We keep getting tender documents from water utilities and environment agencies for a six-rotor drone that carries probes and samplers out over lakes and reservoirs, and I'd like us to build one. It has to lift 3 kg of payload and hover with it for 20 minutes, in rain and spray. Take-off mass with payload stays under 13 kg, because one person lifts it. The crews fly from the after deck of a work boat with 2 m clear between the rails. It travels in crates that measure 600 x 500 x 500 mm inside. The samplers exist already. They hang from two parallel 12 mm round rails at 128 mm centres, reach 180 mm below the rail centres, and plug in with a four-pin A-coded M12 cable plug for 12 V at up to 2 A and a serial line.

Crews get it ready on the bank with wet hands and no tools, so a piece in the wrong place must not be able to fly. Nobody should stand near the propellers when they start. People will also let it drop the last 10 cm, sometimes onto one side, and that shouldn't bend anything. The tenders score repair: a crew must be able to change an arm, a leg or the flight electronics without sending the aircraft back.

Plan on 80 a year. It's a mid-priced product: price counts in the scoring, but so do flight time and weather. We're a small metal and plastics shop. We have no composite lay-up, and any tooling has to pay for itself at these numbers.

---

**Twenty minutes inside two metres**

Flight time settles the size, so I start there. I aim at 8 kg ready to fly, but adding up the pieces and wire gives about 8.6 kg. With 3 kg of payload I therefore design for 11.6 kg, or 19 N a rotor in a hover.

On a deck 2 m wide I want at least 150 mm free on each side, which leaves 1.7 m over the discs. Six discs with 50 mm between neighbours can then be at most 21 inches across. I take a bought 20.2 inch (513 mm) carbon propeller on a 565 mm radius. That spans 1,130 + 513 = 1,643 mm and leaves 52 mm between discs.

One disc has an area of 0.207 m2, so 19 N costs 118 W in ideal air power. If 57% of the battery's power ends up there, a rotor draws about 206 W and the aircraft about 1,250 W. A 12-cell, 12 Ah pack holds 533 Wh. Four fifths of it, 426 Wh, lasts 20.5 minutes. With 18 inch propellers the power rises by an eighth and the time drops to about 18 minutes. A 16 Ah pack would add about a kilo; it would leave 0.4 kg under the mass limit and load an undercarriage that has nothing to spare.

The motor is a 61 mm outrunner at 140 rpm a volt, driving directly. That winding gives 0.068 N m an ampere: 0.8 N m rated at 12 A and 1.4 N m peak at 21 A. I estimate 3,600 rpm in the hover, which at 85% motor efficiency needs 206 x 0.85 / 377 = 0.46 N m. Full thrust of about 42 N needs 42/19 times that, 1.0 N m. This is above the rating and below the peak, so it is for gusts only. Six rotors then give 252 N against a weight of 114 N. The lower of the motor's two 6 x 15 x 5 mm bearings carries that thrust.

**Arms that come off, and what holds them**

To fit the crates the arms have to fold or come off, and folding would save loose pieces. But an arm reaches 377 mm beyond its joint, and the joint is 338 mm above the ground, so folded straight down it would hang below the skids. It would also need a sealed hinge with cables through it. I make the arms plug in.

Each has a spigot, 24 mm in diameter and 22 mm long, that enters a socket in the body. A fluted M33 x 1.5 ring pulls it home by hand, one O-ring seals it and a second brakes the ring. Two 30 A power contacts and two signal contacts mate inside the pilot. A key pin takes the twist. It is on top for clockwise rotors and underneath for the others, so an arm of the wrong hand only enters with its motor hanging down. Apart from their paint, red on the two at the nose, arms of one hand interchange, which keeps spares simple.

At full thrust the joint carries 42 N x 0.342 m = 14.4 N m. The arm is a 28 x 0.8 mm aluminium tube. Where it leaves the spigot it sees 12.7 N m, or 28 MPa; the 2 mm weep hole there may triple that locally, still well below yield. The tube bends upward through 19 degrees, so water runs back to the weep hole, and the propellers turn about 425 mm above the deck.

Without lay-up I can't make a skin that carries the arms. Formed polycarbonate is about thirty times softer than aluminium, so the skin only keeps the weather out. Inside, two 2 mm aluminium rings hold the six sockets top and bottom. At a socket's outer ring screws the moment is 17.8 N m; over 22 mm between the sheets' middles that is a push and pull of 810 N in their own planes. One 2 mm plate, 40 mm wide at the socket, would have to take the same moment in bending, at 670 MPa.

The motors sit in cups moulded in glass-filled PBT. At 480 a year I expect a mould to beat printing, tool included. Metal limiters keep the screws from clamping plastic, and a 4 mm aluminium plate carries the motor above and a potted speed controller below. A hole drains each cup and a rubber grommet closes its neck.

**A closed body with one way in**

The skin parts in the plane of the arm axes, so each half releases from its form without undercuts. Both halves are 1 mm polycarbonate, vacuum formed and routed, which needs only cheap forms. They are bonded over printed nylon strips behind the seam. A 3 mm hatch on foam closes the roof with four knurled screws, and the 168 x 80 x 110 mm battery comes out through it.

Below the battery are a routed deck, the power board and a floor plate, tied to the lower ring by two bent aluminium brackets. Rings, brackets and plates are laser cut; sockets, spigots and lock rings are turned. Small shaped pieces are printed, since 80 to 320 a year don't pay for moulds.

The flight controller and radio sit on trays that hook into the upper ring, each with one screw under the hatch opening. The satellite receiver and compass go in a housing on the tail, away from the power leads. A breather in the belly gives the barometer outside air.

The main lead is 10 mm2 through a 90 A connector rated 150 A at peak, against 72 A with all drives at their rating and 126 A at their peak. Each feed runs through its socket's 12 mm bore, which passes the plugs, and a separate loom carries on through the arm. The motor lines have no fuses, since a blown one would stop a rotor in the air; the battery's own protection has to open on a short. But that stops all six and drops the aircraft, so each motor line must get a fuse after all, rated above its 21 A peak. It has to blow before the battery's protection opens, and a landing on five rotors has to be tested. A button under the belly only permits a start, with the rotors at rest. The start itself comes by radio.

**Legs**

Two payload rails, 12 mm tubes at 128 mm centres, sit 213 mm above the ground in two milled 7075 yokes. The yokes also grip four bent 10 x 2 mm 7075 legs, and a 5 mm belly plate joins them to the frame through steel washers in the skin.

For the 10 cm drop onto one skid I estimate 340 N a leg, still to be measured. At the yoke's screws, 192 mm inboard of the skid, that is 65 N m against 84 at yield. Where the leg leaves the yoke it is 41 N m against 43. The belly plate reaches about 250 MPa against a typical 275. But these are typical strengths. At the alloys' minimum yields, 240 MPa for the plate and 455 for the leg, both would bend, as the leg then holds only 39 N m. Both must get stronger for a drop flat on one skid, and more so for one on its tip.

**Building and repairing it**

The frame is screwed together and bonded into the lower shell, and the roof is bonded on. The undercarriage goes on from below. Trays, board, deck and battery follow through the hatch. Arms are built and wired on the bench, then plugged in. An arm comes off with its ring, and a skid with its two legs comes out after two pinch screws. The board lifts out with its inlet once the deck, its posts and the inlet's two screws are out.

**Against the brief**

- Payload 3 kg: met, with 2.2 times the weight in thrust.
- Hover 20 minutes: to be tested. I calculate 20.5, and 20 flat if the payload draws its full 24 W. There is no margin, so mass must come off or the pack must grow.
- Take-off mass under 13 kg: met, about 11.6 kg.
- 2 m deck: met, 1,643 mm.
- Crates: met. The body on its legs is 476 x 446 x 437 mm, and an arm with its propeller turned across it 513 x 399 x 114 mm.
- Samplers: met in size. Rails and plug match, the 12 V line gives 2 A, and 33 mm stays free below a 180 mm sampler. Yokes and bonded hooks close the rails' ends, so I must ask the buyer whether the hangers open and fit the 92 mm between the yokes.
- Rain and spray: to be tested.
- No tools, no wrong arm: the first is met for arms, hatch and battery, by ring, knurled screws and straps. The propellers are held by four screws each, so they stay on the arms. The second is missed: an arm with its motor hanging down still locks and gets power, and a spare propeller of the wrong hand fits. Each hand needs its own angle between key and contacts, and its own propeller holes.
- Start from a distance: not shown. The radio allows it, but nothing holds the rotors until whoever pressed the button is clear. The flight controller needs a delay for that.
- 10 cm drop: missed flat on one skid at minimum yield, and to be tested once legs and plate are stronger; also missed on a skid's tip. The 8 x 2 mm tube yields there at about 155 N, only 1.4 times the aircraft's weight. A bent skid is a cheap spare. Still, it mustn't bend: it needs a stronger tube, and legs, yokes and belly plate have to be worked out for a blow on the tip, which by its lever puts more than its whole force on the nearer leg. The mass this adds must be saved elsewhere, or the hover drops below 20 minutes.
- Repair by the crew: met. The flight controller comes out through the hatch after battery, deck and inlet. A leg is bonded into its tee, so the two are changed as one: with that side's skid off the aircraft, they slide off its end once the tee's set screw is loose and the foam sleeve there is removed.
- Price: not costed. Before release I have to price the pieces, and check that mould and forms pay for themselves.

One more weak spot is the motor cup. I estimate under 30 MPa in general, but about 40 at one sharp corner, which is roughly the plastic's fatigue strength. It needs an endurance test before the first delivery. A crack there would free a motor with its propeller turning, so before the mould is cut that corner must get a radius that brings its stress down to that of the rest of the cup. The model that follows has neither this radius nor the start delay, nor the changes to mass or pack, motor lines, undercarriage, keys and propeller holes yet, and all of them hold up its release.

design.py (build123d, millimetres) builds the pieces and their assembly, and ends with product, the parts list, where each made piece names the folder of its shop programs. Its other words: bodies: what moves as one, the first standing still; joins: how the copies of a body hold; joints: a tree, each at 0 in the pose drawn; order: each copy with the way it comes from, and how far; show: about six seconds of the product at work; in_place: wound, tied or threaded where it sits; carries: the load of its use; yearly: how many are made in a year; spec: the ratings, loads, sizes and flows of such a product; drives: what moves each axis; tools: tool points with their payload; balances: it walks, flies, swims or balances; harnesses: wires and cables with their ends, holds and runs, cut to length. Part 1 of 3:

FILE: design.py
"""Six-rotor carrier aircraft for water monitoring. The nose points to -x."""
import math
from functools import cache

from build123d import *


# ---------------------------------------------------------------- rotors
ROTOR_R = 565
ROOT_Z = 338  # height of the arm roots and of the seam between the shells; heights below count from it
BEARINGS = [210, 270, 330, 30, 90, 150]  # rotors 1 to 6; the odd ones turn clockwise
BLADE_ANGLES = [116, 11, 61, 119, 177, 60]
RED_ARMS, WHITE_ARMS = (0, 5), (1, 2, 3, 4)

# ---------------------------------------------------------------- body
WALL = 1
GLUE = 0.1
NOSE, TAIL, BELLY = -251, 198, -105
PLAN = (87, -10, 2.2, 3.6)  # half width, x where it is greatest, fullness fore and aft
SPINE = (80, -25, 2, 2.3)
KEEL = (118, 10, 1.3, 3.2)
# Half sections from the middle to past the seam: share of the width, share of the height, spline parameter
ROOF = [(0, 1, 0), (0.3, 0.89, 3), (0.6, 0.73, 6), (0.82, 0.58, 8.4), (0.93, 0.44, 10.3), (0.98, 0.22, 12.7), (1, 0, 15), (1.01, -0.2, 17)]
BILGE = [(0, 1, 0), (0.3, 0.97, 3), (0.58, 0.85, 6), (0.8, 0.65, 9), (0.92, 0.43, 11.5), (0.975, 0.22, 13.7), (1, 0, 16), (1.01, -0.2, 18)]
STATIONS, DRAFT, BLEND, SMALL_BLEND = 25, 4, 12, 8
WING = (((-200, 20), (-170, 90), (6, 198), (64, 66)), 18, 20, 14)  # half plan, height, corner and edge radius
SHOULDER = (((90, 72), (185, 67)), 28, 18, 15)
STUB_D, STUB_FROM, STUB_END = 30.2, 109, 211
AERIAL_Y, AERIAL_SEAT_D, AERIAL_SEAT_Z, AERIAL_D, AERIAL_H = 171, 28, 19.5, 20, 2.5
AERIAL_STUD_D, AERIAL_STUD_L = 6, 6.5
BACKER_H, BACKER_T = 12, 2.5  # strips behind the seam, from socket to socket

# ---------------------------------------------------------------- hatch
HATCH = ((-139, 0), (-135, 29), (-121, 54), (-95, 66), (-30, 69), (40, 68), (80, 64), (101, 44), (110, 0))
OPENING = ((-128, 0), (-122, 25), (-105, 42), (-78, 53), (-25, 58), (35, 56), (66, 48), (88, 35), (99, 0))
HATCH_T = 3  # stiff enough to keep the gasket squeezed between the screws
GASKET_W, GASKET_T, GASKET_FROM, SQUEEZE = 6, 3, 0.5, 1.1
HATCH_GAP, RIM_R = 2.4, 1.6
LEDGE_SPARE = 0.3  # the ledge slopes, and forms thicker than the flanks
RECESS, RECESS_APEX = HATCH_T + GASKET_T - SQUEEZE + LEDGE_SPARE, (-15, 0, -70)
HATCH_SCREWS = [(x, side * y) for x, y in ((-109, 53), (82, 54)) for side in (-1, 1)]
SEAT_D, SEAT_H, SEAT_SLOPE = 8, 3.4, 30
STOP_HOLE, STOP_L = 5.5, RECESS + 2 * GLUE
HATCH_NUT_D, HATCH_NUT_H, HATCH_NUT_TAP, HATCH_NUT_DRILL = 8, 10, 5.5, 7
THUMB_D, THUMB_H, THUMB_L = 6, 7, 14

# ---------------------------------------------------------------- tail housing
MAST = [(10, 158, 38, 25), (30, 157, 35, 21), (45, 155, 27, 16), (58, 155, 19, 11), (69, 159, 17, 10), (81, 165, 21, 12)]  # z, x, half length, half width
MAST_WALL, MAST_HOLE_X, MAST_HOLE_D = 1.5, 155, 14
THROAT, THROAT_X, THROAT_Z = (14, 7), 162, 77  # half length and width of the way through the collar that ties the tray to the mast
DOME_X, DOME_Z, DOME_L, DOME_W, DOME_H, TRAY_H = 180, 85, 90, 42, 14, 5
RECEIVER, RECEIVER_X, TRAY_Z = (26, 26, 8), 200, DOME_Z - TRAY_H + MAST_WALL
CAP_SCREWS, CAP_BOSS_D, INSERT_D, INSERT_L = [(181, -12.4), (181, 12.4)], 8, 4, 4

# ---------------------------------------------------------------- arm coupling
JOINT_R = 223  # the face where spigot and socket meet; lengths count outward from it
THREAD_D, THREAD_PITCH, THREAD_L = 33, 1.5, 10  # M33 x 1.5
THREAD_ALLOWANCE = 0.1  # 6H/6g: the socket's thread lies so far under size and the ring's so far over, so that the anodised ring turns by hand
PILOT_D, PILOT_L, PILOT_PLAY, LEAD_IN = 24, 22, 0.06, 0.5
SOCKET_L, SOCKET_SEAT_L, SOCKET_CONE_L, SOCKET_SEAT_D, SHANK_D = 110, 35, 3, 28, 22
FLATS, FLATS_L, SOCKET_SCREWS = 20, 33, (119, 141)
CONTACT_BORE, CONTACT_BORE_L, WIRE_BORE = 19, 74, 12  # the wire bore passes an XT30 plug
FLANGE_D, FLANGE_T, LAND_END, SPIGOT_END, SPIGOT_BORE, SPIGOT_BORE_L = 31, 3, 6, 40, 24, 16
GROOVE_Z, GROOVE_W, GROOVE_D, CORD_D = -17, 2, 21.5, 1.5  # for an O-ring 21.5 x 1.5
KEY_D, KEY_HOLE, KEY_L, KEY_Z = 4, 3.97, 6, -7.5  # the key meets the socket 9.5 from home, the pins meet their sleeves at 5.4
KEYWAY_W, KEYWAY_L, KEYWAY_FLARE = 4.1, 10, 1
RING_D, RING_L, RING_LIP, RING_BORE, RELIEF_W, RELIEF_D = 37, 16, 2.5, 28.3, 3, 33.4  # in the relief an O-ring 31 x 1.5 brakes the ring on the flange
FLUTES, FLUTE_D, FLUTE_DEPTH, FLUTE_L = 16, 5, 0.6, 11
FLUTE_R = (RING_D + FLUTE_D) / 2 - FLUTE_DEPTH
PIN_ANGLES, STUB_PIN_Z, ARM_PIN_Z = (45, 135, 225, 315), -27, 20  # the arm's screws leave the ring room to run off its thread
POWER_POLES, SIGNAL_POLES = [(0, -4), (0, 4)], [(5.5, -1.5), (5.5, 1.5)]
PLUG_FACE, PLUG_END, RECEPTACLE_END, CONTACT_GAP, CONTACT_L, CUP_L = -15, 23, -36, 0.6, 6, 3  # the pilot shrouds the pins

# ---------------------------------------------------------------- arm and pod
ARM_D, ARM_WALL = 28, 0.8
ARM_ROOT_L, ARM_BEND_R, ARM_BEND, ARM_TIP_L = 42, 600, 19, 62
MITRE, MITRE_STOCK = 18, 6  # the tube's tip is cut nearly upright, so that it laps over the pod's collar
ARM_FROM, ARM_PLUG_D = JOINT_R + LAND_END, 26  # a glue line of 0.2 takes up the drawn tube's bore
WEEP_D, WEEP_Z = 2, SPIGOT_END + 3  # drains the tube at its lowest point
POD_Z, POD_H, POD_FOOT_D, POD_RIM_D, POD_ROUND, POD_BLEND, POD_WALL = 32, 41, 67.5, 69, 16, 7, 1.6
POD_PLUG_L, POD_COLLAR_L, POD_TROUGH_H = 30, 4.5, 4
POD_BORE, POD_BORE_Z = (20.4, 19), 21.8
NECK_SCREWS_AT = (12, 23)  # under the arm, from its tip
DRAIN_D, MOULD_DRAFT = 4, 0.6
COLUMN_R, COLUMN_D, COLUMN_BORE, COLUMN_FLOOR, COLUMN_WEB = 25, 10.4, 7.4, 3, 6
LIMITER_D, LIMITER_HEAD_D, LIMITER_HEAD_T = 5, 7, 1
GROMMET_X, GROMMET_T, GROMMET_FIT, GROMMET_HOLE, GROMMET_DROP = -40, 4, 0.3, 6.5, 4
MOTOR_PLATE_T, MOTOR_PLATE_WEB, MOTOR_PLATE_EAR = 4, 28, 9
ESC, ESC_X, ESC_EAR_D, ESC_EAR_T, ESC_SCREWS_Y = (34, 24, 10), -6, 7, 2.5, 16.5
ESC_LEADS_Z, ESC_SOCKET_Z, ESC_SOCKET = 8, 4, (6, 12, 5.8)  # MR30

# ---------------------------------------------------------------- motor
MOTOR_Z, MOTOR_D, MOTOR_H, MOTOR_PCD, MOTOR_FOOT_D, MOTOR_FOOT_T = 54, 61, 29, 25, 40, 5.5
STATOR_D, STATOR_BORE, STATOR_Z, STATOR_H, SLOTS, POLES = 53, 20, 9.5, 10, 24, 28
BELL_Z, BELL_BORE, MAGNET_T = 8, 58, 2.2
SHAFT_D, BEARING_D, BEARING_W, BEARING_Z = 6, 15, 5, (2.5, 16)  # bearings 696
LEAD_X, LEAD_PITCH = 21, 3.5
FEED_AMPS = 12  # from the battery to each motor, at its rated torque

# ---------------------------------------------------------------- propeller
# Blade sections: radius, chord, shift toward the trailing edge, thickness, pitch angle
BLADE = [(9, 22, 0, 7, 0), (22, 24, 0, 7, 9), (36, 28, 1, 6, 19), (52, 39, 3, 5, 22), (72, 47, 5, 4.4, 20), (100, 49, 4.5, 3.8, 16),
         (140, 43, 3, 3, 12), (180, 36, 1.5, 2.4, 10), (215, 29, 0.5, 1.8, 8), (240, 24, 0, 1.4, 7), (252, 21, 0, 1.2, 7), (256.5, 14, 1, 0.9, 7)]
AEROFOIL = [(-0.5, 0.05), (-0.25, 0.35), (0.15, 0.55), (0.42, 0.3), (0.5, 0), (0.42, -0.3), (0.15, -0.42), (-0.25, -0.22), (-0.5, -0.1)]
HUB_D, HUB_T, HUB_BORE, PROP_PCD, CAP_D, CAP_T = 29, 8.5, 4, 14, 22, 2.5

# ---------------------------------------------------------------- standoffs
SPACER_M = 3  # thread, major diameter
SPACER_L = 20  # length
SPACER_AF = 5.5  # width across flats
SPACER_DEPTH = 10.0  # thread depth from each end; half of L where it runs right through
DECK_POST_M = 3  # both threads, major diameter
DECK_POST_PITCH = 0.5  # thread pitch
DECK_POST_L = 15  # length of the hexagon, the height that it gives
DECK_POST_STUD = 6  # stud length
DECK_POST_AF = 5.5  # width across flats
DECK_POST_DEPTH = 6  # female thread depth

# ---------------------------------------------------------------- frame, deck and electrics
FRAME_T, CORNER_R = 2, 3
RING_FLANK = [(-129, 66), (-122, 79), (-60, 86), (-24, 102), (-8, 145.5), (8, 145.5), (22, 102), (50, 82), (95, 77), (112, 72), (122, 79), (129, 66)]
UPPER_RING = [(-188, 34), (-150, 40), *RING_FLANK, (140, 28)]
LOWER_RING = [(-140, 36), *RING_FLANK, (114, 28)]
RING_HOLE_FLANK = [(-120, 38), (-98, 44), (-75, 58), (55, 58), (84, 48), (92, 30)]
UPPER_RING_HOLE = [(-97, 23.5), (-120, 23.5), *RING_HOLE_FLANK, (89, 10)]
WING_WINDOW = [(-20, 82), (18, 82), (8, 108), (-9, 108)]
NOSE_WINDOW, TAIL_WINDOW = (26, 44), (20, 30)
POST_X, POST_Y = 30, 22
POSTS = [(i * POST_X, j * POST_Y) for j in (1, -1) for i in (-1, 1)]
BELLY_SCREWS = [(i * 38, j * 20) for j in (1, -1) for i in (-1, 1)]
BELLY_WASHER_D, BELLY_WASHER_BORE, STUD_L = 12, 4.3, 12
BRACKET_W, BRACKET_T, BRACKET_R, BRACKET_SLOPE = 90, 3, 4, 42
BRACKET_TOE, BRACKET_HEEL, BRACKET_Y, BRACKET_LIP = 13, 32, 60, 80
BRACKET_WINDOW, BRACKET_WINDOW_Z, BRACKET_BAR_X = (24, 35), -45, 38
SPACER_X, SPACER_Y = 68, 73
SPACERS = [(i * x, j * SPACER_Y) for x in (POST_X, SPACER_X) for j in (1, -1) for i in (-1, 1)]  # the first four stand on the wall brackets
FLOOR, FLOOR_WINDOW = (BRACKET_W, 58), (34, 30)
FLOOR_Z = BELLY + WALL
FOOT_Z = FLOOR_Z + FRAME_T
BOARD_Z = FOOT_Z + BRACKET_T + SPACER_L
BOARD, BOARD_T = (110, 100), 2
FEEDS = [(side * x, side * 45) for side in (-1, 1) for x in (36, 0, -36)]  # each arm's XT30 socket, beside the deck
SIGNAL_BESIDE, MAIN_AT, MAIN_PITCH, MAIN_HOLE = 11, (-42, 0), 14, 5
DECK_Z = BOARD_Z + BOARD_T + DECK_POST_L
DECK, DECK_T, DECK_SLOT, DECK_SLOTS_X, DECK_EAR = (174, 80), 3, (52, 7), (-76, -62, -48, -14, 0, 14, 48, 62), 9
PAD_T, STRAP_NOTCH = 2, 2
BATTERY, BATTERY_X, BATTERY_R = (168, 80, 110), -6, 8
BATTERY_Z = DECK_Z + DECK_T + PAD_T
END_WALL, END_WALL_PLAY, END_WALL_WINDOW, END_WALL_SILL = (2.5, 66, 77), 0.5, (44, 38), 22
END_WALL_SCREW, END_WALL_BOSS_D, END_WALL_BOSS_H, TAPPING_PILOT = (5.5, 29), 8, 10, 2.3
END_WALLS = [Pos(BATTERY_X, 0) * Rot(0, 0, turn) * Pos(BATTERY[0] / 2 + END_WALL_PLAY, 0) for turn in (180, 0)]
END_WALL_SCREWS = [wall * Pos(END_WALL_SCREW[0], side * END_WALL_SCREW[1]) for wall in END_WALLS for side in (-1, 1)]
OUTLET, OUTLET_X = (24, 26, 11), -22
STRAP_W, STRAP_T, STRAPS_X = 20, 1.2, (-62, 52)
INLET_X, INLET, INLET_SCREWS_Y, INLET_FLANGE_T, INLET_H, INLET_TAIL, INLET_PITCH = -108, (14, 27), 18.5, 3, 4, 14, 13  # AS150
CONTROLLER, CONTROLLER_X, DAMPER, DAMPER_T = (46, 66, 16), -163, (44, 64), 4
PORTS = {"power a": (6, -27, 4), "power b": (6, -16, 4), "io": (10, 24, 4), "gnss": (6, -27, 11), "radio": (6, 26, 11)}  # JST GH: pins, y, z
RADIO, RADIO_X, RADIO_PORT_X, RADIO_AERIAL_X, RADIO_PORT_Z = (32, 50, 13), 120, -9, 4, 5
AVIONICS_TRAY_T, FENCE, TONGUE_W, TOE_L, TOE_T, HEEL_L, TRAY_PLAY = 2, 1.5, 16, 3, 1.5, 4, 0.2
CONTROLLER_SCREW_X, RADIO_SCREW_X = -123, 94  # both lie under the hatch opening
SHELF_Z = FLATS / 2 + FRAME_T
PAYLOAD_SOCKET_AT, BUTTON_AT, VENT_AT = (90, -13), (90, 16), (112, 2)
VENT_THREAD, VENT_L, VENT_BORE, VENT_AF, VENT_HEAD, VENT_PORT_D, VENT_NUT_T = 12, 6, 8, 17, 7, 3.5, 3  # M12 x 1.5

# ---------------------------------------------------------------- undercarriage; heights from the floor
BELLY_PLATE, BELLY_PLATE_T, BELLY_WINDOW = (120, 56), 5, (52, 28)
YOKE_X, YOKE_T, YOKE_BEAM, YOKE_FLAT, YOKE_BOSS, YOKE_SCREW_Y = 53, 14, 10, 30, 8, 20
RAIL_Y, RAIL_Z, RAIL_D, RAIL_L, TUBE_WALL = 64, 213, 12, 146, 1
HOOK_HEAD, HOOK_PLUG, HOOK_TIP, HOOK_T = 5, 10, (16, 16), 5
LEG_D, LEG_WALL, LEG_DROOP, LEG_LEAN, LEG_FROM, LEG_MOUTH = 10, 2, 27, 4, 11, 31
LEG_TOP_L, LEG_BEND_R, LEG_FOOT_L = 63, 150, 31.3
PINCH_AT, PINCH_LUG, SLIT_W, SLIT_AT, SLIT_D = (26, -8.5), 13, 1, (27, -20), 40  # along and across the leg
SKID_D, SKID_WALL, SKID_L, SLEEVE_D, SLEEVE_FROM, SLEEVE_L = 8, 2, 426, 14, 75, 130
TEE_L, TEE_H, TEE_W, TEE_TOP, TEE_ROUND, TEE_SOCKET = 24, 12, 14, 19, 5, 11.5

# ---------------------------------------------------------------- payload socket (M12, A-coded) and arming button
M12_SPOTS = [(-1.945, 1.945), (1.945, 1.945), (1.945, -1.945), (-1.945, -1.945)]  # contacts 1 to 4, clockwise on the face of an IEC 61076-2-101 female
M12_PIND = 1  # pin diameter of the plug
M12_KEYS = [90]  # keyways round the insert, only indicated
M12_RIBS = []  # ribs round the insert in place of keyways (B), only indicated
M12_KEYW = 0.9  # width of keyway or rib, only indicated
M12_MATE = 12  # inner thread, which takes the screw of a cable plug with pins, pitch 1 mm
M12_CORE = 8.4  # insert diameter
M12_DEEP = 9  # depth of the room for the plug
M12_THREAD = 16  # thread in the panel
M12_FACE = 10  # front end above the seat
M12_TAIL = 9  # housing behind the seat
M12_CUP = 4  # length of the solder ends
M12_L = 23  # length overall
M12_FLANGE = 20  # flange diameter
M12_FZ = -3  # where the flange begins
M12_FT = 3  # flange thickness
M12_NUT = 19  # nut across flats
M12_NZ = 2  # where the nut begins
M12_NUTT = 3  # nut thickness
SWITCH_BARREL = 12  # barrel thread, major diameter
SWITCH_HEAD = 14  # head diameter
SWITCH_HEAD_H = 1.5  # head height
SWITCH_BUTTON = 9  # button diameter
SWITCH_RAISE = 0.3  # how far the button stands above the head
SWITCH_TRAVEL = 1.5  # button travel
SWITCH_THREAD_L = 12  # threaded length behind the panel's front
SWITCH_DEPTH = 18  # depth behind the panel's front, without the tabs
SWITCH_TABS = [[-2.5, 0], [2.5, 0]]  # tabs' places, x and y
SWITCH_TAB_L = 5  # tab length
SWITCH_NUT = 14  # nut across flats
SWITCH_PANEL = 2  # panel thickness for which the nut is drawn
SWITCH_RING = []  # diameter of the light ring, on lit sizes

M3_CLEAR, M3_CLOSE, M25_CLEAR, M3_SINK, M4_CLEAR, M4_SINK = 3.4, 3.2, 3.1, 6.8, 4.5, 9.1
CLINCH_HOLE = {3: 4.2, 4: 5.4}
PITCH = {2.5: 0.45, 3: 0.5, 4: 0.7}
STANDING = (Align.CENTER, Align.CENTER, Align.MIN)
HANGING = (Align.CENTER, Align.CENTER, Align.MAX)

# ---------------------------------------------------------------- places that follow from the sizes
ARM_WAY = Vector(1, 0, 0).rotate(Axis.Y, -ARM_BEND)
ARM_TIP = Vector(ARM_FROM + ARM_ROOT_L + ARM_BEND_R * ARM_WAY.Z, 0, ARM_BEND_R * (1 - ARM_WAY.X)) + ARM_WAY * ARM_TIP_L
POD_NECK, POD_SEAT = Plane(ARM_TIP - Vector(ROTOR_R, 0, POD_Z), x_dir=(0, 1, 0), z_dir=ARM_WAY), MOTOR_Z - MOTOR_PLATE_T - POD_Z
POD_JOINT = Plane(POD_NECK.origin, x_dir=(0, 1, 0), z_dir=ARM_WAY.rotate(Axis.Y, MITRE))
TUBE_TIP = Plane(ARM_TIP - Vector(ARM_FROM, 0, 0), x_dir=POD_JOINT.x_dir, z_dir=POD_JOINT.z_dir)
GROMMET_SEAT = Plane((GROMMET_X, 0, POD_BORE_Z), x_dir=(0, 1, 0), z_dir=(1, 0, 0))
SKID_Z = SLEEVE_D / 2
YOKE_TOP = ROOT_Z + BELLY - BELLY_PLATE_T - RAIL_Z
LEG_OUT = Vector(0, 1, 0).rotate(Axis.X, -LEG_DROOP)
LEG_DOWN = Vector(0, 0, -1).rotate(Axis.Y, -LEG_LEAN)
LEG_BEND = LEG_OUT.get_angle(LEG_DOWN)
LEG_START = Vector(YOKE_X, RAIL_Y, RAIL_Z) + LEG_OUT * LEG_FROM
LEG_KNEE = LEG_START + LEG_OUT * (LEG_TOP_L + LEG_BEND_R * math.tan(math.radians(LEG_BEND / 2)))
TEE_AT = LEG_KNEE + LEG_DOWN * ((SKID_Z - LEG_KNEE.Z) / LEG_DOWN.Z)


# ================================================================ shared features
def both_sides(half):
    """The corners of an outline that is symmetric about the x axis, anticlockwise."""
    return [(x, -y) for x, y in half] + [(x, y) for x, y in reversed(half) if y]


def turned(*profile):
    """A solid of revolution about z from corners (diameter, z)."""
    with BuildPart() as solid:
        with BuildSketch(Plane.XZ):
            Polygon(*[(d / 2, z) for d, z in profile], align=None)
        revolve(axis=Axis.Z)
    return solid.part


def drill_point(d):
    return d / 2 / math.tan(math.radians(59))


def tube(d, wall, length):
    with BuildPart() as cut_length:
        Cylinder(d / 2, length)
        Hole(d / 2 - wall)
    return cut_length.part


def case(size, corner):
    """A box with rounded upright edges, standing on z = 0."""
    with BuildPart() as box:
        with BuildSketch():
            RectangleRounded(size[0], size[1], corner)
        extrude(amount=size[2])
    return box.part


def radial(angle, radius, z):
    """A place on a cylinder about z, with its own z pointing outward."""
    return Rot(0, 0, angle) * Pos(radius, 0, z) * Rot(0, 90, 0)


def coupling_at(radius):
    """A place on an arm's root axis: z outward, x up."""
    return Plane((radius, 0, 0), x_dir=(0, 0, 1), z_dir=(1, 0, 0)).location


STUB_PINS = [Rot(0, 0, b) * coupling_at(JOINT_R) * radial(a, (STUB_D + GLUE) / 2, STUB_PIN_Z) for b in BEARINGS for a in PIN_ANGLES]  # the heads are bedded in silicone
SOCKET_HOLES = [(r * math.cos(math.radians(b)), r * math.sin(math.radians(b))) for b in BEARINGS for r in SOCKET_SCREWS]
NECK_SCREWS = [POD_NECK.location * radial(270, ARM_D / 2, -s) for s in NECK_SCREWS_AT]
TUBE_HOLES = [*[(coupling_at(-LAND_END) * radial(a, ARM_D / 2, ARM_PIN_Z), M25_CLEAR) for a in PIN_ANGLES], (coupling_at(-LAND_END) * radial(180, ARM_D / 2, WEEP_Z), WEEP_D),
              *[(Pos(ROTOR_R - ARM_FROM, 0, POD_Z) * place, M3_CLOSE) for place in NECK_SCREWS]]


# ================================================================ the body's skin
def swell(line, x, inset):
    """Half width or height of the fuselage at x."""
    size, greatest, fore, aft = line
    end, fullness = (NOSE + inset, fore) if x < greatest else (TAIL - inset, aft)
    return (size - inset) * math.sqrt(1 - ((x - greatest) / (end - greatest)) ** fullness)


@cache
def fuselage(side, inset):
    """The teardrop above (1) or below (-1) the seam, inset from the outer skin. The roof has a crease along its spine."""
    half, crest = (ROOF, SPINE) if side > 0 else (BILGE, KEEL)
    steps, sections = [row[2] for row in half], []
    for k in range(STATIONS):
        x = (NOSE + TAIL) / 2 - ((TAIL - NOSE) / 2 - inset) * math.cos(math.radians(3 + 175 * k / (STATIONS - 1)))
        width, height = swell(PLAN, x, inset), side * swell(crest, x, inset)
        left, right = ([Vector(x, way * width * u, height * v) for u, v, _ in half] for way in (1, -1))
        if side > 0:
            edges = [Edge.make_spline(points, parameters=steps) for points in (left, right)]
        else:
            edges = [Edge.make_spline(right[:0:-1] + left, parameters=[-t for t in steps[:0:-1]] + steps)]
        sections.append(Wire([*edges, Edge.make_line(left[-1], right[-1])]))
    return Solid.make_loft(sections)


def fairing(sizes, side, inset):
    """Half of a flat, round-edged fairing: the delta wings or the tail shoulders."""
    plan, height, corner, edge = sizes
    with BuildPart() as slab:
        with BuildSketch(Plane.XY.offset(-2)) as outline:
            Polygon(*both_sides(plan), align=None)
            fillet(outline.vertices(), corner)
            if inset:
                offset(amount=-inset)
        extrude(amount=height + 2 - inset, taper=DRAFT)
        fillet(slab.edges().group_by(Axis.Z)[-1], edge - inset)
        if side < 0:
            mirror(about=Plane.XY, mode=Mode.REPLACE)
    return slab.part


def aerial_seat(inset):
    with BuildPart() as seat:
        with BuildSketch(Plane.XY.offset(2)):
            Circle(AERIAL_SEAT_D / 2 - inset)
        extrude(amount=AERIAL_SEAT_Z - 2 - inset, taper=2 * DRAFT)
        fillet(seat.edges().sort_by(Axis.Z)[-1], 1.5 - inset)
    return seat.part


@cache
def oval(half, grow):
    """A smooth closed outline through the points and their mirror images, grown all round."""
    curve = Edge.make_spline([Vector(p) for p in both_sides(half)], periodic=True)
    points = [curve @ (k / 40) + (curve % (k / 40)).cross(Vector(0, 0, grow)) for k in range(1, 41)]
    return Edge.make_spline(points, periodic=True)


def roof_prism(half, grow):
    return Solid.extrude(Face(Wire([oval(half, grow)])).moved(Pos(0, 0, 28)), (0, 0, SPINE[0]))


def on_roof(x, y, inset):
    """The point of the roof over x, y, and its normal."""
    return max(fuselage(1, inset).find_intersection_points(Axis((x, y, 0), (0, 0, 1))), key=lambda hit: hit[0].Z)


@cache
def recess_funnel(inset):
    """A funnel through the rim of the hatch recess: the recess's wall stands about square to the roof."""
    rim, lines = oval(HATCH, HATCH_GAP), []
    for k in range(100):
        on_rim = on_roof((rim @ (k / 100)).X, (rim @ (k / 100)).Y, 0)[0]
        x, y, z = on_rim - RECESS_APEX
        lines.append((on_rim + (rim % (k / 100)).cross(Vector(0, 0, 1.3 * inset)), Vector(x / 2, y, z) / z))
    return Solid.make_loft([Wire([Edge.make_spline([p + lean * (z - p.Z) for p, lean in lines], periodic=True)]) for z in (28, SPINE[0] + 10)], ruled=True)


def is_stub_root(edge, inset):
    """Whether a stub leaves a wing along this edge."""
    seen = [(edge @ 0.5).rotate(Axis.Z, -bearing) for bearing in BEARINGS if 90 <= bearing <= 270]
    return edge.geom_type != GeomType.LINE and any(abs(math.hypot(p.Y, p.Z) - STUB_D / 2 + inset) < 0.02 and STUB_FROM < p.X < STUB_END - 1 for p in seen)


@cache
def hull(side, inset):
    """Fuselage, wings, stubs and shoulders blended into one solid, which reaches 1 past the seam."""
    keep = Keep.TOP if side > 0 else Keep.BOTTOM
    with BuildPart() as body:
        add(fuselage(side, inset))
        add(fairing(WING, side, inset))
        with PolarLocations(STUB_FROM, 6, 30):
            Cylinder(STUB_D / 2 - inset, STUB_END - STUB_FROM + inset, rotation=(0, 90, 90 - 90 * side), align=STANDING)
        split(bisect_by=Plane.XY.offset(-side), keep=keep)
        flanks = body.faces().filter_by(GeomType.BSPLINE).filter_by(lambda f: f.area > 20000)
        fillet(flanks.edges().filter_by(lambda e: side * (e @ 0.5).Z > 0 and abs((e @ 0.5).Y) > 30), BLEND + inset)
        fillet(body.edges().filter_by(lambda e: is_stub_root(e, inset)), SMALL_BLEND + inset)
        add(fairing(SHOULDER, side, inset).split(Plane.XY.offset(-side), keep=keep))
        fillet(body.edges(Select.NEW).filter_by(lambda e: side * (e @ 0.5).Z > 0), SMALL_BLEND + inset)
    return body.part


@cache
def skin(side, inset):
    """Half of the body as one solid, with the hatch recess or the flat belly."""
    with BuildPart() as body:
        add(hull(side, inset))
        split(bisect_by=Plane.XY.offset(side * GLUE), keep=Keep.TOP if side > 0 else Keep.BOTTOM)
        if side > 0:
            with Locations((0, AERIAL_Y), (0, -AERIAL_Y)):
                add(aerial_seat(inset))
            add(recess_funnel(inset) - fuselage(1, RECESS + inset), mode=Mode.SUBTRACT)
            rim = body.edges(Select.LAST).filter_by(lambda e: all(oval(HATCH, HATCH_GAP + 1.2 * inset).distance_to(((e @ t).X, (e @ t).Y)) < 1.2 for t in (0, 0.5, 1)))
            fillet(rim, RIM_R - inset)
        else:
            split(bisect_by=Plane.XY.offset(BELLY + inset))
    return body.part


def downhill(x, y, inset):
    """An upright place on the roof whose x points down the slope."""
    point, normal = on_roof(x, y, inset)
    return Plane(point, x_dir=(normal.X, normal.Y, 0), z_dir=(0, 0, 1)).location


# ================================================================ body pieces
def make_upper_shell():
    with BuildPart() as shell:
        add(skin(1, 0))
        add(skin(1, WALL), mode=Mode.SUBTRACT)
        add(roof_prism(OPENING, 0), mode=Mode.SUBTRACT)
        with BuildSketch():
            with Locations(*HATCH_SCREWS):
                Circle(M3_CLEAR / 2)
            with Locations((0, AERIAL_Y), (0, -AERIAL_Y)):
                Circle(AERIAL_STUD_D / 2 + GLUE)
            with Locations((MAST_HOLE_X, 0)):
                Circle(MAST_HOLE_D / 2)
        extrude(amount=SPINE[0], mode=Mode.SUBTRACT)
        with Locations(*[pin for pin in STUB_PINS if pin.position.Z > 0]):
            Cylinder(M25_CLEAR / 2, 4 * WALL, mode=Mode.SUBTRACT)
    return shell.part


def make_lower_shell():
    with BuildPart() as shell:
        add(skin(-1, 0))
        add(skin(-1, WALL), mode=Mode.SUBTRACT)
        with BuildSketch(Plane.XY.offset(BELLY)):
            with Locations(*BELLY_SCREWS):
                Circle(BELLY_WASHER_D / 2 + GLUE)
            with Locations(VENT_AT):
                Circle(VENT_THREAD / 2 + GLUE)
            with Locations(PAYLOAD_SOCKET_AT):
                Circle(M12_THREAD / 2 + GLUE)
            with Locations(BUTTON_AT):
                Circle(SWITCH_BARREL / 2 + GLUE)
        extrude(amount=2 * WALL, both=True, mode=Mode.SUBTRACT)
        with Locations(*[pin for pin in STUB_PINS if pin.position.Z < 0]):
            Cylinder(M25_CLEAR / 2, 4 * WALL, mode=Mode.SUBTRACT)
    return shell.part


def make_hatch():
    with BuildPart() as hatch:
        add(roof_prism(HATCH, 0))
        add(fuselage(1, 0), mode=Mode.INTERSECT)
        add(fuselage(1, HATCH_T), mode=Mode.SUBTRACT)
        with Locations(*HATCH_SCREWS):
            Cylinder(STOP_HOLE / 2, SPINE[0], align=STANDING, mode=Mode.SUBTRACT)
    return hatch.part


def make_hatch_gasket():
    with BuildPart() as gasket:  # foam tape round the opening, inside the screws; drawn free, into the hatch and ledge that squeeze it
        add(roof_prism(OPENING, GASKET_FROM + GASKET_W))
        add(roof_prism(OPENING, GASKET_FROM), mode=Mode.SUBTRACT)
        add(fuselage(1, HATCH_T - SQUEEZE / 2), mode=Mode.INTERSECT)
        add(fuselage(1, RECESS + (SQUEEZE - LEDGE_SPARE) / 2), mode=Mode.SUBTRACT)
    return gasket.part


def make_hatch_seat():
    roof = Plane.XY.rotated((0, SEAT_SLOPE, 0))
    with BuildPart() as seat:  # gives the thumb screw a level face; its foot stands on the ledge and sets the gasket's squeeze
        Cylinder(SEAT_D / 2, 2 * SEAT_H)
        split(bisect_by=roof)
        Cylinder(STOP_HOLE / 2 - GLUE, 2 * STOP_L, align=HANGING)
        Cylinder(STOP_HOLE / 2 - GLUE, SEAT_H, align=STANDING)
        split(bisect_by=Plane((0, 0, -STOP_L), z_dir=roof.z_dir))
        Hole(M3_CLEAR / 2)
    return seat.part


def make_hatch_nut():
    core = 3 - PITCH[3]
    with BuildPart() as nut:  # blind, so that no water follows the screw in
        Cylinder(HATCH_NUT_D / 2, 2 * HATCH_NUT_H)
        add(turned((0, 3), (3, 3), (3, -HATCH_NUT_TAP), (core, -HATCH_NUT_TAP), (core, -HATCH_NUT_DRILL), (0, -HATCH_NUT_DRILL - drill_point(core))), mode=Mode.SUBTRACT)
        split(bisect_by=Plane.XY.rotated((0, SEAT_SLOPE, 0)), keep=Keep.BOTTOM)
    return nut.part


@cache
def seam_backers():
    """The strips on which both shells lap: they follow the inside of the seam, and end at the sockets' seats."""
    with BuildPart() as band:
        add(hull(1, WALL + GLUE))
        split(bisect_by=Plane.XY)
        split(bisect_by=Plane.XY.offset(BACKER_H / 2), keep=Keep.BOTTOM)
        seam = band.faces().sort_by(Axis.Z)[0].outer_wire()
        with BuildSketch():
            with BuildLine():
                runs = sorted(Wire.combine(seam.edges().filter_by(lambda e: e.geom_type != GeomType.LINE or (e @ 0.5).length < STUB_END), tol=0.01),
                              key=lambda run: math.atan2((run @ 0.5).Y, (run @ 0.5).X))
                insides = []
                for run in runs:
                    count, turn = round(run.length / 3), 1 if (run @ 0).cross(run @ 1).Z > 0 else -1
                    insides.append(Spline(*[run @ (k / count) + Vector(0, 0, turn * BACKER_T).cross(run % (k / count)) for k in range(count + 1)][::turn]))
                for before, after in zip(insides, insides[1:] + insides[:1]):
                    Line(before @ 1, after @ 0)
            make_face()
        extrude(amount=BACKER_H, both=True, mode=Mode.SUBTRACT)
        with PolarLocations(JOINT_R - SOCKET_SEAT_L - SOCKET_CONE_L, 6, 30):
            Box(SOCKET_SEAT_L, STUB_D + 2 * SMALL_BLEND, 2 * BACKER_H, align=(Align.MIN, Align.CENTER, Align.CENTER), mode=Mode.SUBTRACT)
        mirror(about=Plane.XY)
    return band.solids()


def seam_backer(bearing):
    """The strip between the two sockets beside that bearing. Turned over, it fits the other side."""
    with BuildPart() as backer:
        add(min(seam_backers(), key=lambda strip: strip.center().get_angle(Vector(1, 0).rotate(Axis.Z, bearing))))
    return backer.part


def make_nose_backer():
    return seam_backer(180)


def make_wing_backer():
    return seam_backer(120)


def make_flank_backer():
    return seam_backer(60)


def make_tail_backer():
    return seam_backer(0)


def mast_body(inset):
    with BuildPart() as mast:
        for z, x, half_length, half_width in MAST:
            with BuildSketch(Plane.XY.offset(z)):
                with Locations((x, 0)):
                    Ellipse(half_width - inset, half_length - inset, rotation=90)
        loft()
    return mast.part


def dome_half(height, inset):
    """The tail housing's cap (height up) or tray (height down) as a solid."""
    with BuildPart() as half:
        with BuildSketch(Plane.XY.offset(DOME_Z)):
            with Locations((DOME_X, 0)):
                SlotOverall(DOME_L - 2 * inset, DOME_W - 2 * inset)
        extrude(amount=height - math.copysign(inset, height))
        fillet(half.edges().group_by(Axis.Z)[-1 if height > 0 else 0], abs(height) - inset - 0.5)
    return half.part


def make_tail_mast():
    with BuildPart() as mast:
        add(mast_body(0))
        add(dome_half(-TRAY_H, 0))
        add(mast_body(MAST_WALL).split(Plane.XY.offset(THROAT_Z), keep=Keep.BOTTOM), mode=Mode.SUBTRACT)
        add(dome_half(-TRAY_H, MAST_WALL), mode=Mode.SUBTRACT)
        with BuildSketch(Plane.XY.offset(THROAT_Z)):
            with Locations((THROAT_X, 0)):
                Ellipse(*THROAT)
        extrude(amount=TRAY_Z - THROAT_Z, mode=Mode.SUBTRACT)
        add(fuselage(1, -GLUE), mode=Mode.SUBTRACT)
        with Locations(*[(x, y, TRAY_Z) for x, y in CAP_SCREWS]):
            Cylinder(M3_CLEAR / 2, 3 * MAST_WALL, mode=Mode.SUBTRACT)
        with BuildSketch(Plane.XY.offset(TRAY_Z)):  # the lip that locates the cap, and carries a bead of non-setting sealant
            with Locations((DOME_X, 0)):
                SlotOverall(DOME_L - 3.8, DOME_W - 3.8)
                SlotOverall(DOME_L - 6, DOME_W - 6, mode=Mode.SUBTRACT)
        extrude(amount=TRAY_H)
    return mast.part


def make_tail_cap():
    with BuildPart() as cap:
        add(dome_half(DOME_H, 0))
        with BuildSketch(Plane.XY.offset(TRAY_Z)):
            with Locations(*CAP_SCREWS):
                Circle(CAP_BOSS_D / 2)
        bosses = extrude(amount=DOME_H + TRAY_H, mode=Mode.PRIVATE)
        add(dome_half(DOME_H, MAST_WALL) - bosses, mode=Mode.SUBTRACT)
        extrude(bosses.faces().group_by(Axis.Z)[0], amount=TRAY_H, dir=(0, 0, 1))
        with Locations(*[(x, y, TRAY_Z) for x, y in CAP_SCREWS]):
            Cylinder(INSERT_D / 2, INSERT_L + 2, align=STANDING, mode=Mode.SUBTRACT)
    return cap.part


# ================================================================ frame
def frame_ring(outline, hole):
    with BuildSketch() as ring:
        Polygon(*both_sides(outline), align=None)
        Polygon(*both_sides(hole), align=None, mode=Mode.SUBTRACT)
        for side in (1, -1):
            Polygon(*[(x, side * y) for x, y in WING_WINDOW[::side]], align=None, mode=Mode.SUBTRACT)
        fillet(ring.vertices(), CORNER_R)
        with Locations(*SOCKET_HOLES, *SPACERS):
            Circle(M3_CLEAR / 2, mode=Mode.SUBTRACT)
    return ring.sketch


def make_upper_ring():
    with BuildPart() as ring:
        with BuildSketch():
            add(frame_ring(UPPER_RING, UPPER_RING_HOLE))
            for x, window in ((CONTROLLER_X, NOSE_WINDOW), (RADIO_X, TAIL_WINDOW)):
                with Locations((x, 0)):
                    RectangleRounded(*window, CORNER_R, mode=Mode.SUBTRACT)
            with Locations((CONTROLLER_SCREW_X, 0), (RADIO_SCREW_X, 0)):
                Circle(CLINCH_HOLE[3] / 2, mode=Mode.SUBTRACT)
            with Locations((INLET_X, 0)):
                with Locations((INLET[0] / 2, 0)):  # a fork, so that the inlet lifts out with its lead
                    RectangleRounded(2 * INLET[0] + 0.6, INLET[1] + 0.6, 1, mode=Mode.SUBTRACT)
                with GridLocations(0, 2 * INLET_SCREWS_Y, 1, 2):
                    Circle(CLINCH_HOLE[3] / 2, mode=Mode.SUBTRACT)
        extrude(amount=FRAME_T)
    return ring.part


def make_lower_ring():
    with BuildPart() as ring:
        extrude(frame_ring(LOWER_RING, RING_HOLE_FLANK), amount=FRAME_T, dir=(0, 0, 1))
    return ring.part


def bracket_line():
    """The middle of a wall bracket's sheet, (y, z) from its toe on the floor to its lip under the lower ring."""
    foot, lip = FOOT_Z + BRACKET_T / 2, -SHELF_Z - BRACKET_T / 2
    knee = foot + (BRACKET_Y - BRACKET_HEEL) * math.tan(math.radians(BRACKET_SLOPE))
    return [(BRACKET_TOE, foot), (BRACKET_HEEL, foot), (BRACKET_Y, knee), (BRACKET_Y, lip), (BRACKET_LIP, lip)]


def make_wall_bracket():
    with BuildPart() as bracket:
        with BuildLine(Plane.YZ):
            FilletPolyline(*bracket_line(), radius=BRACKET_R + BRACKET_T / 2)
        with BuildSketch(Plane((0, *bracket_line()[0]), x_dir=(1, 0, 0), z_dir=(0, 1, 0))):
            Rectangle(BRACKET_W, BRACKET_T)
        sweep()
        with Locations((0, POST_Y, FOOT_Z), (0, SPACER_Y, -SHELF_Z)), GridLocations(2 * POST_X, 0, 2, 1):
            Cylinder(M3_CLEAR / 2, 3 * BRACKET_T, mode=Mode.SUBTRACT)
        with Locations(*[(x, y, FOOT_Z) for x, y in BELLY_SCREWS[:2]]):
            Cylinder(CLINCH_HOLE[4] / 2, 3 * BRACKET_T, mode=Mode.SUBTRACT)
        with BuildSketch(Plane.XZ.offset(-BRACKET_Y)):  # the windows leave three bars, to each of which a feed is tied
            with Locations((0, BRACKET_WINDOW_Z)), GridLocations(BRACKET_BAR_X, 0, 2, 1):
                RectangleRounded(*BRACKET_WINDOW, CORNER_R)
        extrude(amount=BRACKET_T, both=True, mode=Mode.SUBTRACT)
    return bracket.part


def make_floor_plate():
    with BuildPart() as plate:
        with BuildSketch():
            RectangleRounded(*FLOOR, CORNER_R)
            RectangleRounded(*FLOOR_WINDOW, CORNER_R, mode=Mode.SUBTRACT)
            with Locations(*POSTS):
                Circle(3 / 2, mode=Mode.SUBTRACT)
            with Locations(*BELLY_SCREWS):
                Circle(M4_CLEAR / 2, mode=Mode.SUBTRACT)
        extrude(amount=FRAME_T)
    return plate.part


def make_battery_deck():
    with BuildPart() as deck:
        with BuildSketch() as outline:
            with Locations((BATTERY_X, 0)):
                Rectangle(*DECK)
            with Locations(*[place * Pos(-DECK_EAR / 2, 0) for place in END_WALL_SCREWS]):
                SlotCenterToCenter(DECK_EAR, DECK_EAR)
            fillet(outline.vertices().filter_by(lambda v: abs(abs(v.X - BATTERY_X) - DECK[0] / 2) < 0.1), CORNER_R - 0.2)
            with Locations(*[(x, side * (DECK[1] / 2 - STRAP_NOTCH + 5)) for x in STRAPS_X for side in (1, -1)]):
                RectangleRounded(STRAP_W + 8, 10, 4, mode=Mode.SUBTRACT)  # notches for the straps
            with Locations(*[(x, 0) for x in DECK_SLOTS_X]):
                SlotOverall(*DECK_SLOT, rotation=90, mode=Mode.SUBTRACT)
            with Locations(*END_WALL_SCREWS):
                Circle(M3_CLEAR / 2, mode=Mode.SUBTRACT)
        extrude(amount=DECK_T)
        with Locations(*[(x, y, DECK_T) for x, y in POSTS]):
            CounterSinkHole(M3_CLEAR / 2, M3_SINK / 2, counter_sink_angle=90)
    return deck.part


def make_end_wall():
    (thick, wide, high), (x, y) = END_WALL, END_WALL_SCREW
    with BuildPart() as wall:  # stops the battery lengthwise, and leads it down past the rings' edges; x = 0 faces it
        with BuildSketch(Plane.XZ):
            Polygon((0, 0), (thick, 0), (thick, high), (thick - 1, high), (0, high - 5), align=None)
        extrude(amount=wide / 2, both=True)
        with BuildSketch(Plane.XZ.offset(y), Plane.XZ.offset(-y)):
            Polygon((thick, 0), (x + END_WALL_BOSS_D / 2 - 0.5, 0), (thick, high - 5), align=None)
        extrude(amount=thick / 2, both=True)
        with BuildSketch(Plane.YZ):
            with Locations((0, END_WALL_SILL)):
                RectangleRounded(*END_WALL_WINDOW, BATTERY_R, align=(Align.CENTER, Align.MIN))
        extrude(amount=thick, mode=Mode.SUBTRACT)
        with Locations((x, y), (x, -y)):
            Cylinder(END_WALL_BOSS_D / 2, END_WALL_BOSS_H, align=STANDING)
            Cylinder(TAPPING_PILOT / 2, END_WALL_BOSS_H - 2, align=STANDING, mode=Mode.SUBTRACT)
    return wall.part


def make_battery_pad():
    with BuildPart() as pad:
        with BuildSketch():
            with Locations((BATTERY_X, 0)):
                RectangleRounded(BATTERY[0] - 4, BATTERY[1] - 4, BATTERY_R)
        extrude(amount=PAD_T)
    return pad.part


def avionics_tray(seat, window, screw_x):
    """A unit is stuck inside the fence on the bench. The tray slides in until its toe is under the far edge of the ring's window; one screw holds its tongue."""
    length, width = (size + 2 * TRAY_PLAY for size in seat[:2])
    far, under = -window[0] / 2, -FRAME_T
    heel = far + CORNER_R + HEEL_L
    with BuildPart() as tray:
        with BuildSketch():
            RectangleRounded(length + 2 * FENCE, width + 2 * FENCE, 2 + FENCE)
        extrude(amount=AVIONICS_TRAY_T + FENCE)
        with BuildSketch(Plane.XY.offset(AVIONICS_TRAY_T)):
            RectangleRounded(length, width, 2)
        extrude(amount=FENCE, mode=Mode.SUBTRACT)
        with BuildSketch():
            RectangleRounded(screw_x + 4, TONGUE_W, CORNER_R, align=(Align.MIN, Align.CENTER))
        extrude(amount=AVIONICS_TRAY_T)
        with Locations((heel, 0)):  # the heel fits between the window's sides, and sets the heading
            Box(HEEL_L, window[1] - 2 * TRAY_PLAY, FRAME_T, align=(Align.MAX, Align.CENTER, Align.MAX))
        chamfer(tray.edges().group_by(Axis.Z)[0].filter_by(Axis.X), LEAD_IN)
        with BuildSketch(Plane.XZ):
            Polygon((heel, 0), (far + TRAY_PLAY, 0), (far + TRAY_PLAY, under), (far - TOE_L / 2, under), (far - TOE_L, under - LEAD_IN),
                    (far - TOE_L, under - TOE_T), (heel, under - TOE_T), align=None)
        extrude(amount=TONGUE_W / 2, both=True)
        with Locations((screw_x, 0)):
            Hole(M3_CLEAR / 2)
    return tray.part


def make_controller_tray():
    return avionics_tray(DAMPER, NOSE_WINDOW, CONTROLLER_SCREW_X - CONTROLLER_X)


def make_radio_tray():
    return avionics_tray(RADIO, TAIL_WINDOW, RADIO_X - RADIO_SCREW_X)


def make_damping_pad():
    with BuildPart() as pad:
        with BuildSketch():
            RectangleRounded(*DAMPER, CORNER_R)
            RectangleRounded(*NOSE_WINDOW, CORNER_R, mode=Mode.SUBTRACT)
        extrude(amount=DAMPER_T)
    return pad.part


def make_power_board():
    with BuildPart() as board:
        with BuildSketch():
            RectangleRounded(*BOARD, CORNER_R)
            with Locations(*POSTS):
                Circle(M3_CLOSE / 2, mode=Mode.SUBTRACT)
            with Locations(MAIN_AT), GridLocations(0, MAIN_PITCH, 1, 2):
                Circle(MAIN_HOLE / 2, mode=Mode.SUBTRACT)
        extrude(amount=BOARD_T)
    return board.part


# ================================================================ arm
def keyway():
    """The keyway with its flared mouth; x runs along the socket, out of its face."""
    mouth = KEYWAY_W / 2 + 2 * KEYWAY_FLARE
    with BuildSketch() as slot:
        with Locations((-KEYWAY_L / 2 + KEYWAY_FLARE, 0)):
            SlotOverall(KEYWAY_L + 2 * KEYWAY_FLARE, KEYWAY_W)
        Polygon(*both_sides([(-KEYWAY_FLARE, KEYWAY_W / 2), (KEYWAY_FLARE, mouth), (KEYWAY_L, mouth)]), align=None)
    return slot.sketch


def make_arm_socket():
    floor = -PILOT_L - CONTACT_GAP
    with BuildPart() as socket:
        add(turned((WIRE_BORE, -SOCKET_L + 1), (WIRE_BORE + 2, -SOCKET_L), (SHANK_D - 2 * LEAD_IN, -SOCKET_L), (SHANK_D, -SOCKET_L + LEAD_IN),
                   (SHANK_D, -SOCKET_SEAT_L - SOCKET_CONE_L), (SOCKET_SEAT_D, -SOCKET_SEAT_L), (SOCKET_SEAT_D, -THREAD_L), (THREAD_D - 2, -THREAD_L),
                   (THREAD_D, -THREAD_L + 1), (THREAD_D, -1), (THREAD_D - 2, 0), (PILOT_D + 2 * LEAD_IN, 0), (PILOT_D, -3 * LEAD_IN),
                   (PILOT_D, floor), (CONTACT_BORE, floor), (CONTACT_BORE, -CONTACT_BORE_L), (WIRE_BORE, -CONTACT_BORE_L - drill_point(CONTACT_BORE - WIRE_BORE))))
        with Locations((0, 0, -SOCKET_L)), PolarLocations(FLATS / 2, 2):
            Box(SHANK_D, SHANK_D, FLATS_L, align=(Align.MIN, Align.CENTER, Align.MIN), mode=Mode.SUBTRACT)
        with Locations(*[radial(0, 0, r - JOINT_R) for r in SOCKET_SCREWS]):
            Cylinder(3 / 2, SHANK_D, mode=Mode.SUBTRACT)
        with Locations(*[radial(a, 0, STUB_PIN_Z) for a in PIN_ANGLES]):
            Cylinder(2.5 / 2, SOCKET_SEAT_D, align=STANDING, mode=Mode.SUBTRACT)
        with BuildSketch(Plane.YZ):
            add(keyway(), rotation=90)
        extrude(amount=THREAD_D, mode=Mode.SUBTRACT)
    return socket.part


def make_arm_spigot():
    pilot, plug = PILOT_D - PILOT_PLAY, ARM_PLUG_D
    with BuildPart() as spigot:
        add(turned((CONTACT_BORE, -PILOT_L + LEAD_IN), (CONTACT_BORE + 2 * LEAD_IN, -PILOT_L), (pilot - 2 * LEAD_IN, -PILOT_L), (pilot, -PILOT_L + LEAD_IN),
                   (pilot, 0), (FLANGE_D, 0), (FLANGE_D, FLANGE_T - LEAD_IN), (FLANGE_D - LEAD_IN, FLANGE_T), (ARM_D, FLANGE_T), (ARM_D, LAND_END), (plug, LAND_END),
                   (plug, SPIGOT_END - LEAD_IN), (plug - 2 * LEAD_IN, SPIGOT_END), (SPIGOT_BORE, SPIGOT_END),
                   (SPIGOT_BORE, SPIGOT_END - SPIGOT_BORE_L), (CONTACT_BORE, SPIGOT_END - SPIGOT_BORE_L)))
        with Locations((0, 0, GROOVE_Z)):
            add(tube(FLANGE_D, (FLANGE_D - GROOVE_D) / 2, GROOVE_W), mode=Mode.SUBTRACT)
        with Locations(radial(0, 0, KEY_Z)):
            Cylinder(KEY_HOLE / 2, PILOT_D, align=STANDING, mode=Mode.SUBTRACT)
        with Locations(*[radial(a, 0, ARM_PIN_Z) for a in PIN_ANGLES]):
            Cylinder(2.5 / 2, ARM_D, align=STANDING, mode=Mode.SUBTRACT)
    return spigot.part


def make_lock_ring():
    mouth = RING_LIP - RING_L
    with BuildPart() as ring:  # z = 0 is the face of the lip that pulls on the spigot's flange
        add(turned((THREAD_D, mouth), (RING_D, mouth), (RING_D, RING_LIP), (RING_BORE, RING_LIP), (RING_BORE, 0),
                   (RELIEF_D, 0), (RELIEF_D, -RELIEF_W), (THREAD_D, -RELIEF_W)))
        chamfer(ring.edges().filter_by(GeomType.CIRCLE).group_by(SortBy.RADIUS)[-1], LEAD_IN)
        with Locations((0, 0, RING_LIP)), PolarLocations(FLUTE_R, FLUTES, 180 / FLUTES):
            Cylinder(FLUTE_D / 2, FLUTE_L, align=HANGING, mode=Mode.SUBTRACT)
    return ring.part

def bent_tube(d, wall, first, radius, angle, last):
    """A tube that starts along x and bends once toward z."""
    with BuildPart() as bent:
        with BuildLine(Plane.XZ):
            Line((0, 0), (first, 0))
            CenterArc((first, radius), radius, -90, angle)
            PolarLine((first + radius * math.sin(math.radians(angle)), radius * (1 - math.cos(math.radians(angle)))), last, angle)
        with BuildSketch(Plane.YZ):
            Circle(d / 2)
            Circle(d / 2 - wall, mode=Mode.SUBTRACT)
        sweep()
    return bent.part


def make_arm_tube():
    with BuildPart() as arm:
        add(bent_tube(ARM_D, ARM_WALL, ARM_ROOT_L, ARM_BEND_R, ARM_BEND, ARM_TIP_L + MITRE_STOCK))
        split(bisect_by=TUBE_TIP, keep=Keep.BOTTOM)
        for place, d in TUBE_HOLES:
            with Locations(place):
                Cylinder(d / 2, 4 * ARM_WALL, mode=Mode.SUBTRACT)
    return arm.part


def pod_cup(inset):
    """The pod's cup as a solid, run out to twice its height."""
    with BuildPart() as cup:
        add(turned((0, inset), (POD_FOOT_D - 2 * inset, inset), (2 * POD_RIM_D - POD_FOOT_D - 2 * inset, 2 * POD_H), (0, 2 * POD_H)))
        fillet(cup.edges().filter_by(GeomType.CIRCLE).sort_by(Axis.Z)[0], POD_ROUND - inset)
    return cup.part


def pod_room():
    """The hollow of the pod, round the columns that carry the motor plate."""
    with BuildPart() as room:
        add(pod_cup(POD_WALL))
        with BuildSketch(Plane.XY.offset(POD_SEAT)):
            with PolarLocations(COLUMN_R, 4, 45):
                Circle(COLUMN_D / 2)
                Rectangle(COLUMN_D, COLUMN_WEB, align=(Align.MIN, Align.CENTER))  # ties the column to the wall
        extrude(amount=-POD_SEAT, taper=-MOULD_DRAFT, mode=Mode.SUBTRACT)
    return room.part


def pod_wire_way():
    """The bore from the cup through neck and plug. A slide of the mould forms it, so its roof is level; past the grommet its floor follows the neck."""
    (high, wide), length = POD_BORE, POD_PLUG_L + ARM_D / 3
    flare, fall = (length * math.tan(math.radians(angle)) for angle in (2 * MOULD_DRAFT, ARM_BEND))
    with BuildPart() as bore:
        with BuildSketch(GROMMET_SEAT) as throat:
            SlotOverall(high, wide, rotation=90)
        with BuildSketch(GROMMET_SEAT.offset(-length)):
            with Locations((0, (flare - fall) / 2)):
                SlotOverall(high + flare + fall, wide + 2 * flare, rotation=90)
        loft(ruled=True)
        extrude(throat.sketch, amount=POD_RIM_D / 5, taper=MOULD_DRAFT)
    return bore.part


def pod_moulding():
    with BuildPart() as plug:  # a closed collar, and behind it a trough, both bonded into the arm; two screws keep it there, and the motor upright
        with BuildSketch(POD_NECK.offset(-POD_PLUG_L)):
            Circle(ARM_PLUG_D / 2)
        extrude(amount=POD_PLUG_L + MITRE_STOCK)
        chamfer(plug.faces().sort_by(Axis.X)[0].edges(), LEAD_IN)
        with BuildSketch(POD_JOINT.offset(-POD_COLLAR_L)):
            with Locations((0, POD_TROUGH_H)):
                Rectangle(ARM_D, ARM_D, align=(Align.CENTER, Align.MIN))
        extrude(amount=2 * POD_PLUG_L, dir=-ARM_WAY, mode=Mode.SUBTRACT)
    with BuildPart() as pod:
        add(pod_cup(0))
        with BuildSketch(POD_NECK.offset(-MITRE_STOCK)):
            Circle(ARM_D / 2)
        extrude(amount=POD_RIM_D / 2)
        fillet(pod.edges().filter_by(GeomType.BSPLINE), POD_BLEND)
        split(bisect_by=POD_JOINT)
        split(bisect_by=Plane.XY.offset(POD_H), keep=Keep.BOTTOM)
        add(plug.part)
        add([pod_room(), pod_wire_way()], mode=Mode.SUBTRACT)
        with PolarLocations(COLUMN_R, 4, 45):
            Cylinder(LIMITER_D / 2 + GLUE / 2, POD_SEAT, align=STANDING, mode=Mode.SUBTRACT)
            Cone(COLUMN_BORE / 2 + 0.2, COLUMN_BORE / 2, POD_SEAT - COLUMN_FLOOR, align=STANDING, mode=Mode.SUBTRACT)
        Cylinder(DRAIN_D / 2, 4 * POD_WALL, mode=Mode.SUBTRACT)
    return pod.part


def make_motor_pod():
    with BuildPart() as pod:
        add(pod_moulding())
        with Locations(*NECK_SCREWS):
            Cylinder(INSERT_D / 2, ARM_D / 2, align=HANGING, mode=Mode.SUBTRACT)
    return pod.part


def make_neck_grommet():
    with BuildPart() as grommet:  # keeps the spray that drains through the pod out of the arm; y is up
        with BuildSketch():
            SlotOverall(*[size + GROMMET_FIT for size in POD_BORE], rotation=90)
            with Locations((0, -GROMMET_DROP)):
                Circle(GROMMET_HOLE / 2, mode=Mode.SUBTRACT)
        extrude(amount=GROMMET_T)
    return grommet.part


def make_motor_plate():
    span = COLUMN_R * math.sqrt(2)
    with BuildPart() as plate:  # z = 0 is the motor's seat
        with BuildSketch() as outline:
            Rectangle(MOTOR_PLATE_WEB, span)
            with GridLocations(0, span, 1, 2):
                SlotCenterToCenter(span, MOTOR_PLATE_EAR)
            fillet(outline.vertices().filter_by(lambda v: abs(v.X) < MOTOR_PLATE_WEB / 2 + 0.1 and abs(v.Y) < span / 2), CORNER_R)
        extrude(amount=-MOTOR_PLATE_T)
        with PolarLocations(COLUMN_R, 4, 45):
            Hole(3 / 2)
        with Locations((ESC_X, ESC_SCREWS_Y), (ESC_X, -ESC_SCREWS_Y)):
            Hole(3 / 2)
        with Locations(Pos(0, 0, -MOTOR_PLATE_T) * Rot(180, 0, 0)), PolarLocations(MOTOR_PCD / 2, 4, 45):
            CounterSinkHole(M3_CLEAR / 2, M3_SINK / 2, counter_sink_angle=90)
    return plate.part


def make_propeller_cap():
    with BuildPart() as cap:
        Cylinder(CAP_D / 2, CAP_T, align=STANDING)
        chamfer(cap.edges().sort_by(Axis.Z)[-1], LEAD_IN)
        Hole(HUB_BORE / 2 + 0.05)
        with PolarLocations(PROP_PCD / 2, 4):
            Hole(M3_CLOSE / 2)
    return cap.part


# ================================================================ undercarriage
def along_leg(s, t=0, side=1):
    """A point of the yoke's outline: s from the rail's middle along the leg, t above the leg's axis."""
    point = Vector(RAIL_Y, 0) + Vector(s, t).rotate(Axis.Z, -LEG_DROOP)
    return Vector(side * point.X, point.Y)


def yoke_outline():
    half = [Vector(YOKE_FLAT - 1, YOKE_TOP - YOKE_BEAM), along_leg(-YOKE_BOSS - 4, -3), along_leg(-5, -YOKE_BOSS), along_leg(LEG_MOUTH - 18, -YOKE_BOSS),
            along_leg(LEG_MOUTH - 12, -PINCH_LUG), along_leg(LEG_MOUTH, -PINCH_LUG), along_leg(LEG_MOUTH, YOKE_BOSS), along_leg(-3, YOKE_BOSS), Vector(YOKE_FLAT, YOKE_TOP)]
    with BuildSketch() as outline:
        Polygon(*half, *[Vector(-p.X, p.Y) for p in reversed(half)], align=None)
        fillet(outline.vertices().filter_by(lambda v: abs(v.X) < along_leg(LEG_MOUTH - 5, -PINCH_LUG).X), 5)
    return outline.sketch


def make_leg_yoke():
    with BuildPart() as yoke:  # x runs across the aircraft through both rails, y up
        extrude(yoke_outline(), amount=YOKE_T / 2, both=True)
        for side in (1, -1):
            with Locations(along_leg(0, 0, side)):
                Hole((RAIL_D + GLUE) / 2)
            with BuildSketch(Plane(along_leg(LEG_FROM, 0, side), z_dir=along_leg(1, 0, side) - along_leg(0, 0, side))):
                Circle((LEG_D + GLUE) / 2)
            extrude(amount=LEG_MOUTH, mode=Mode.SUBTRACT)
            with Locations(along_leg(*SLIT_AT, side)):
                Cylinder(SLIT_D / 2, SLIT_W, mode=Mode.SUBTRACT)
            with Locations(along_leg(*PINCH_AT, side)):
                Hole(3 / 2)
                Cylinder(M3_CLEAR / 2, YOKE_T, align=STANDING, mode=Mode.SUBTRACT)
            with Locations((side * YOKE_SCREW_Y, YOKE_TOP)):
                Cylinder(4 / 2, 3 * YOKE_BEAM, rotation=(90, 0, 0), mode=Mode.SUBTRACT)
    return yoke.part
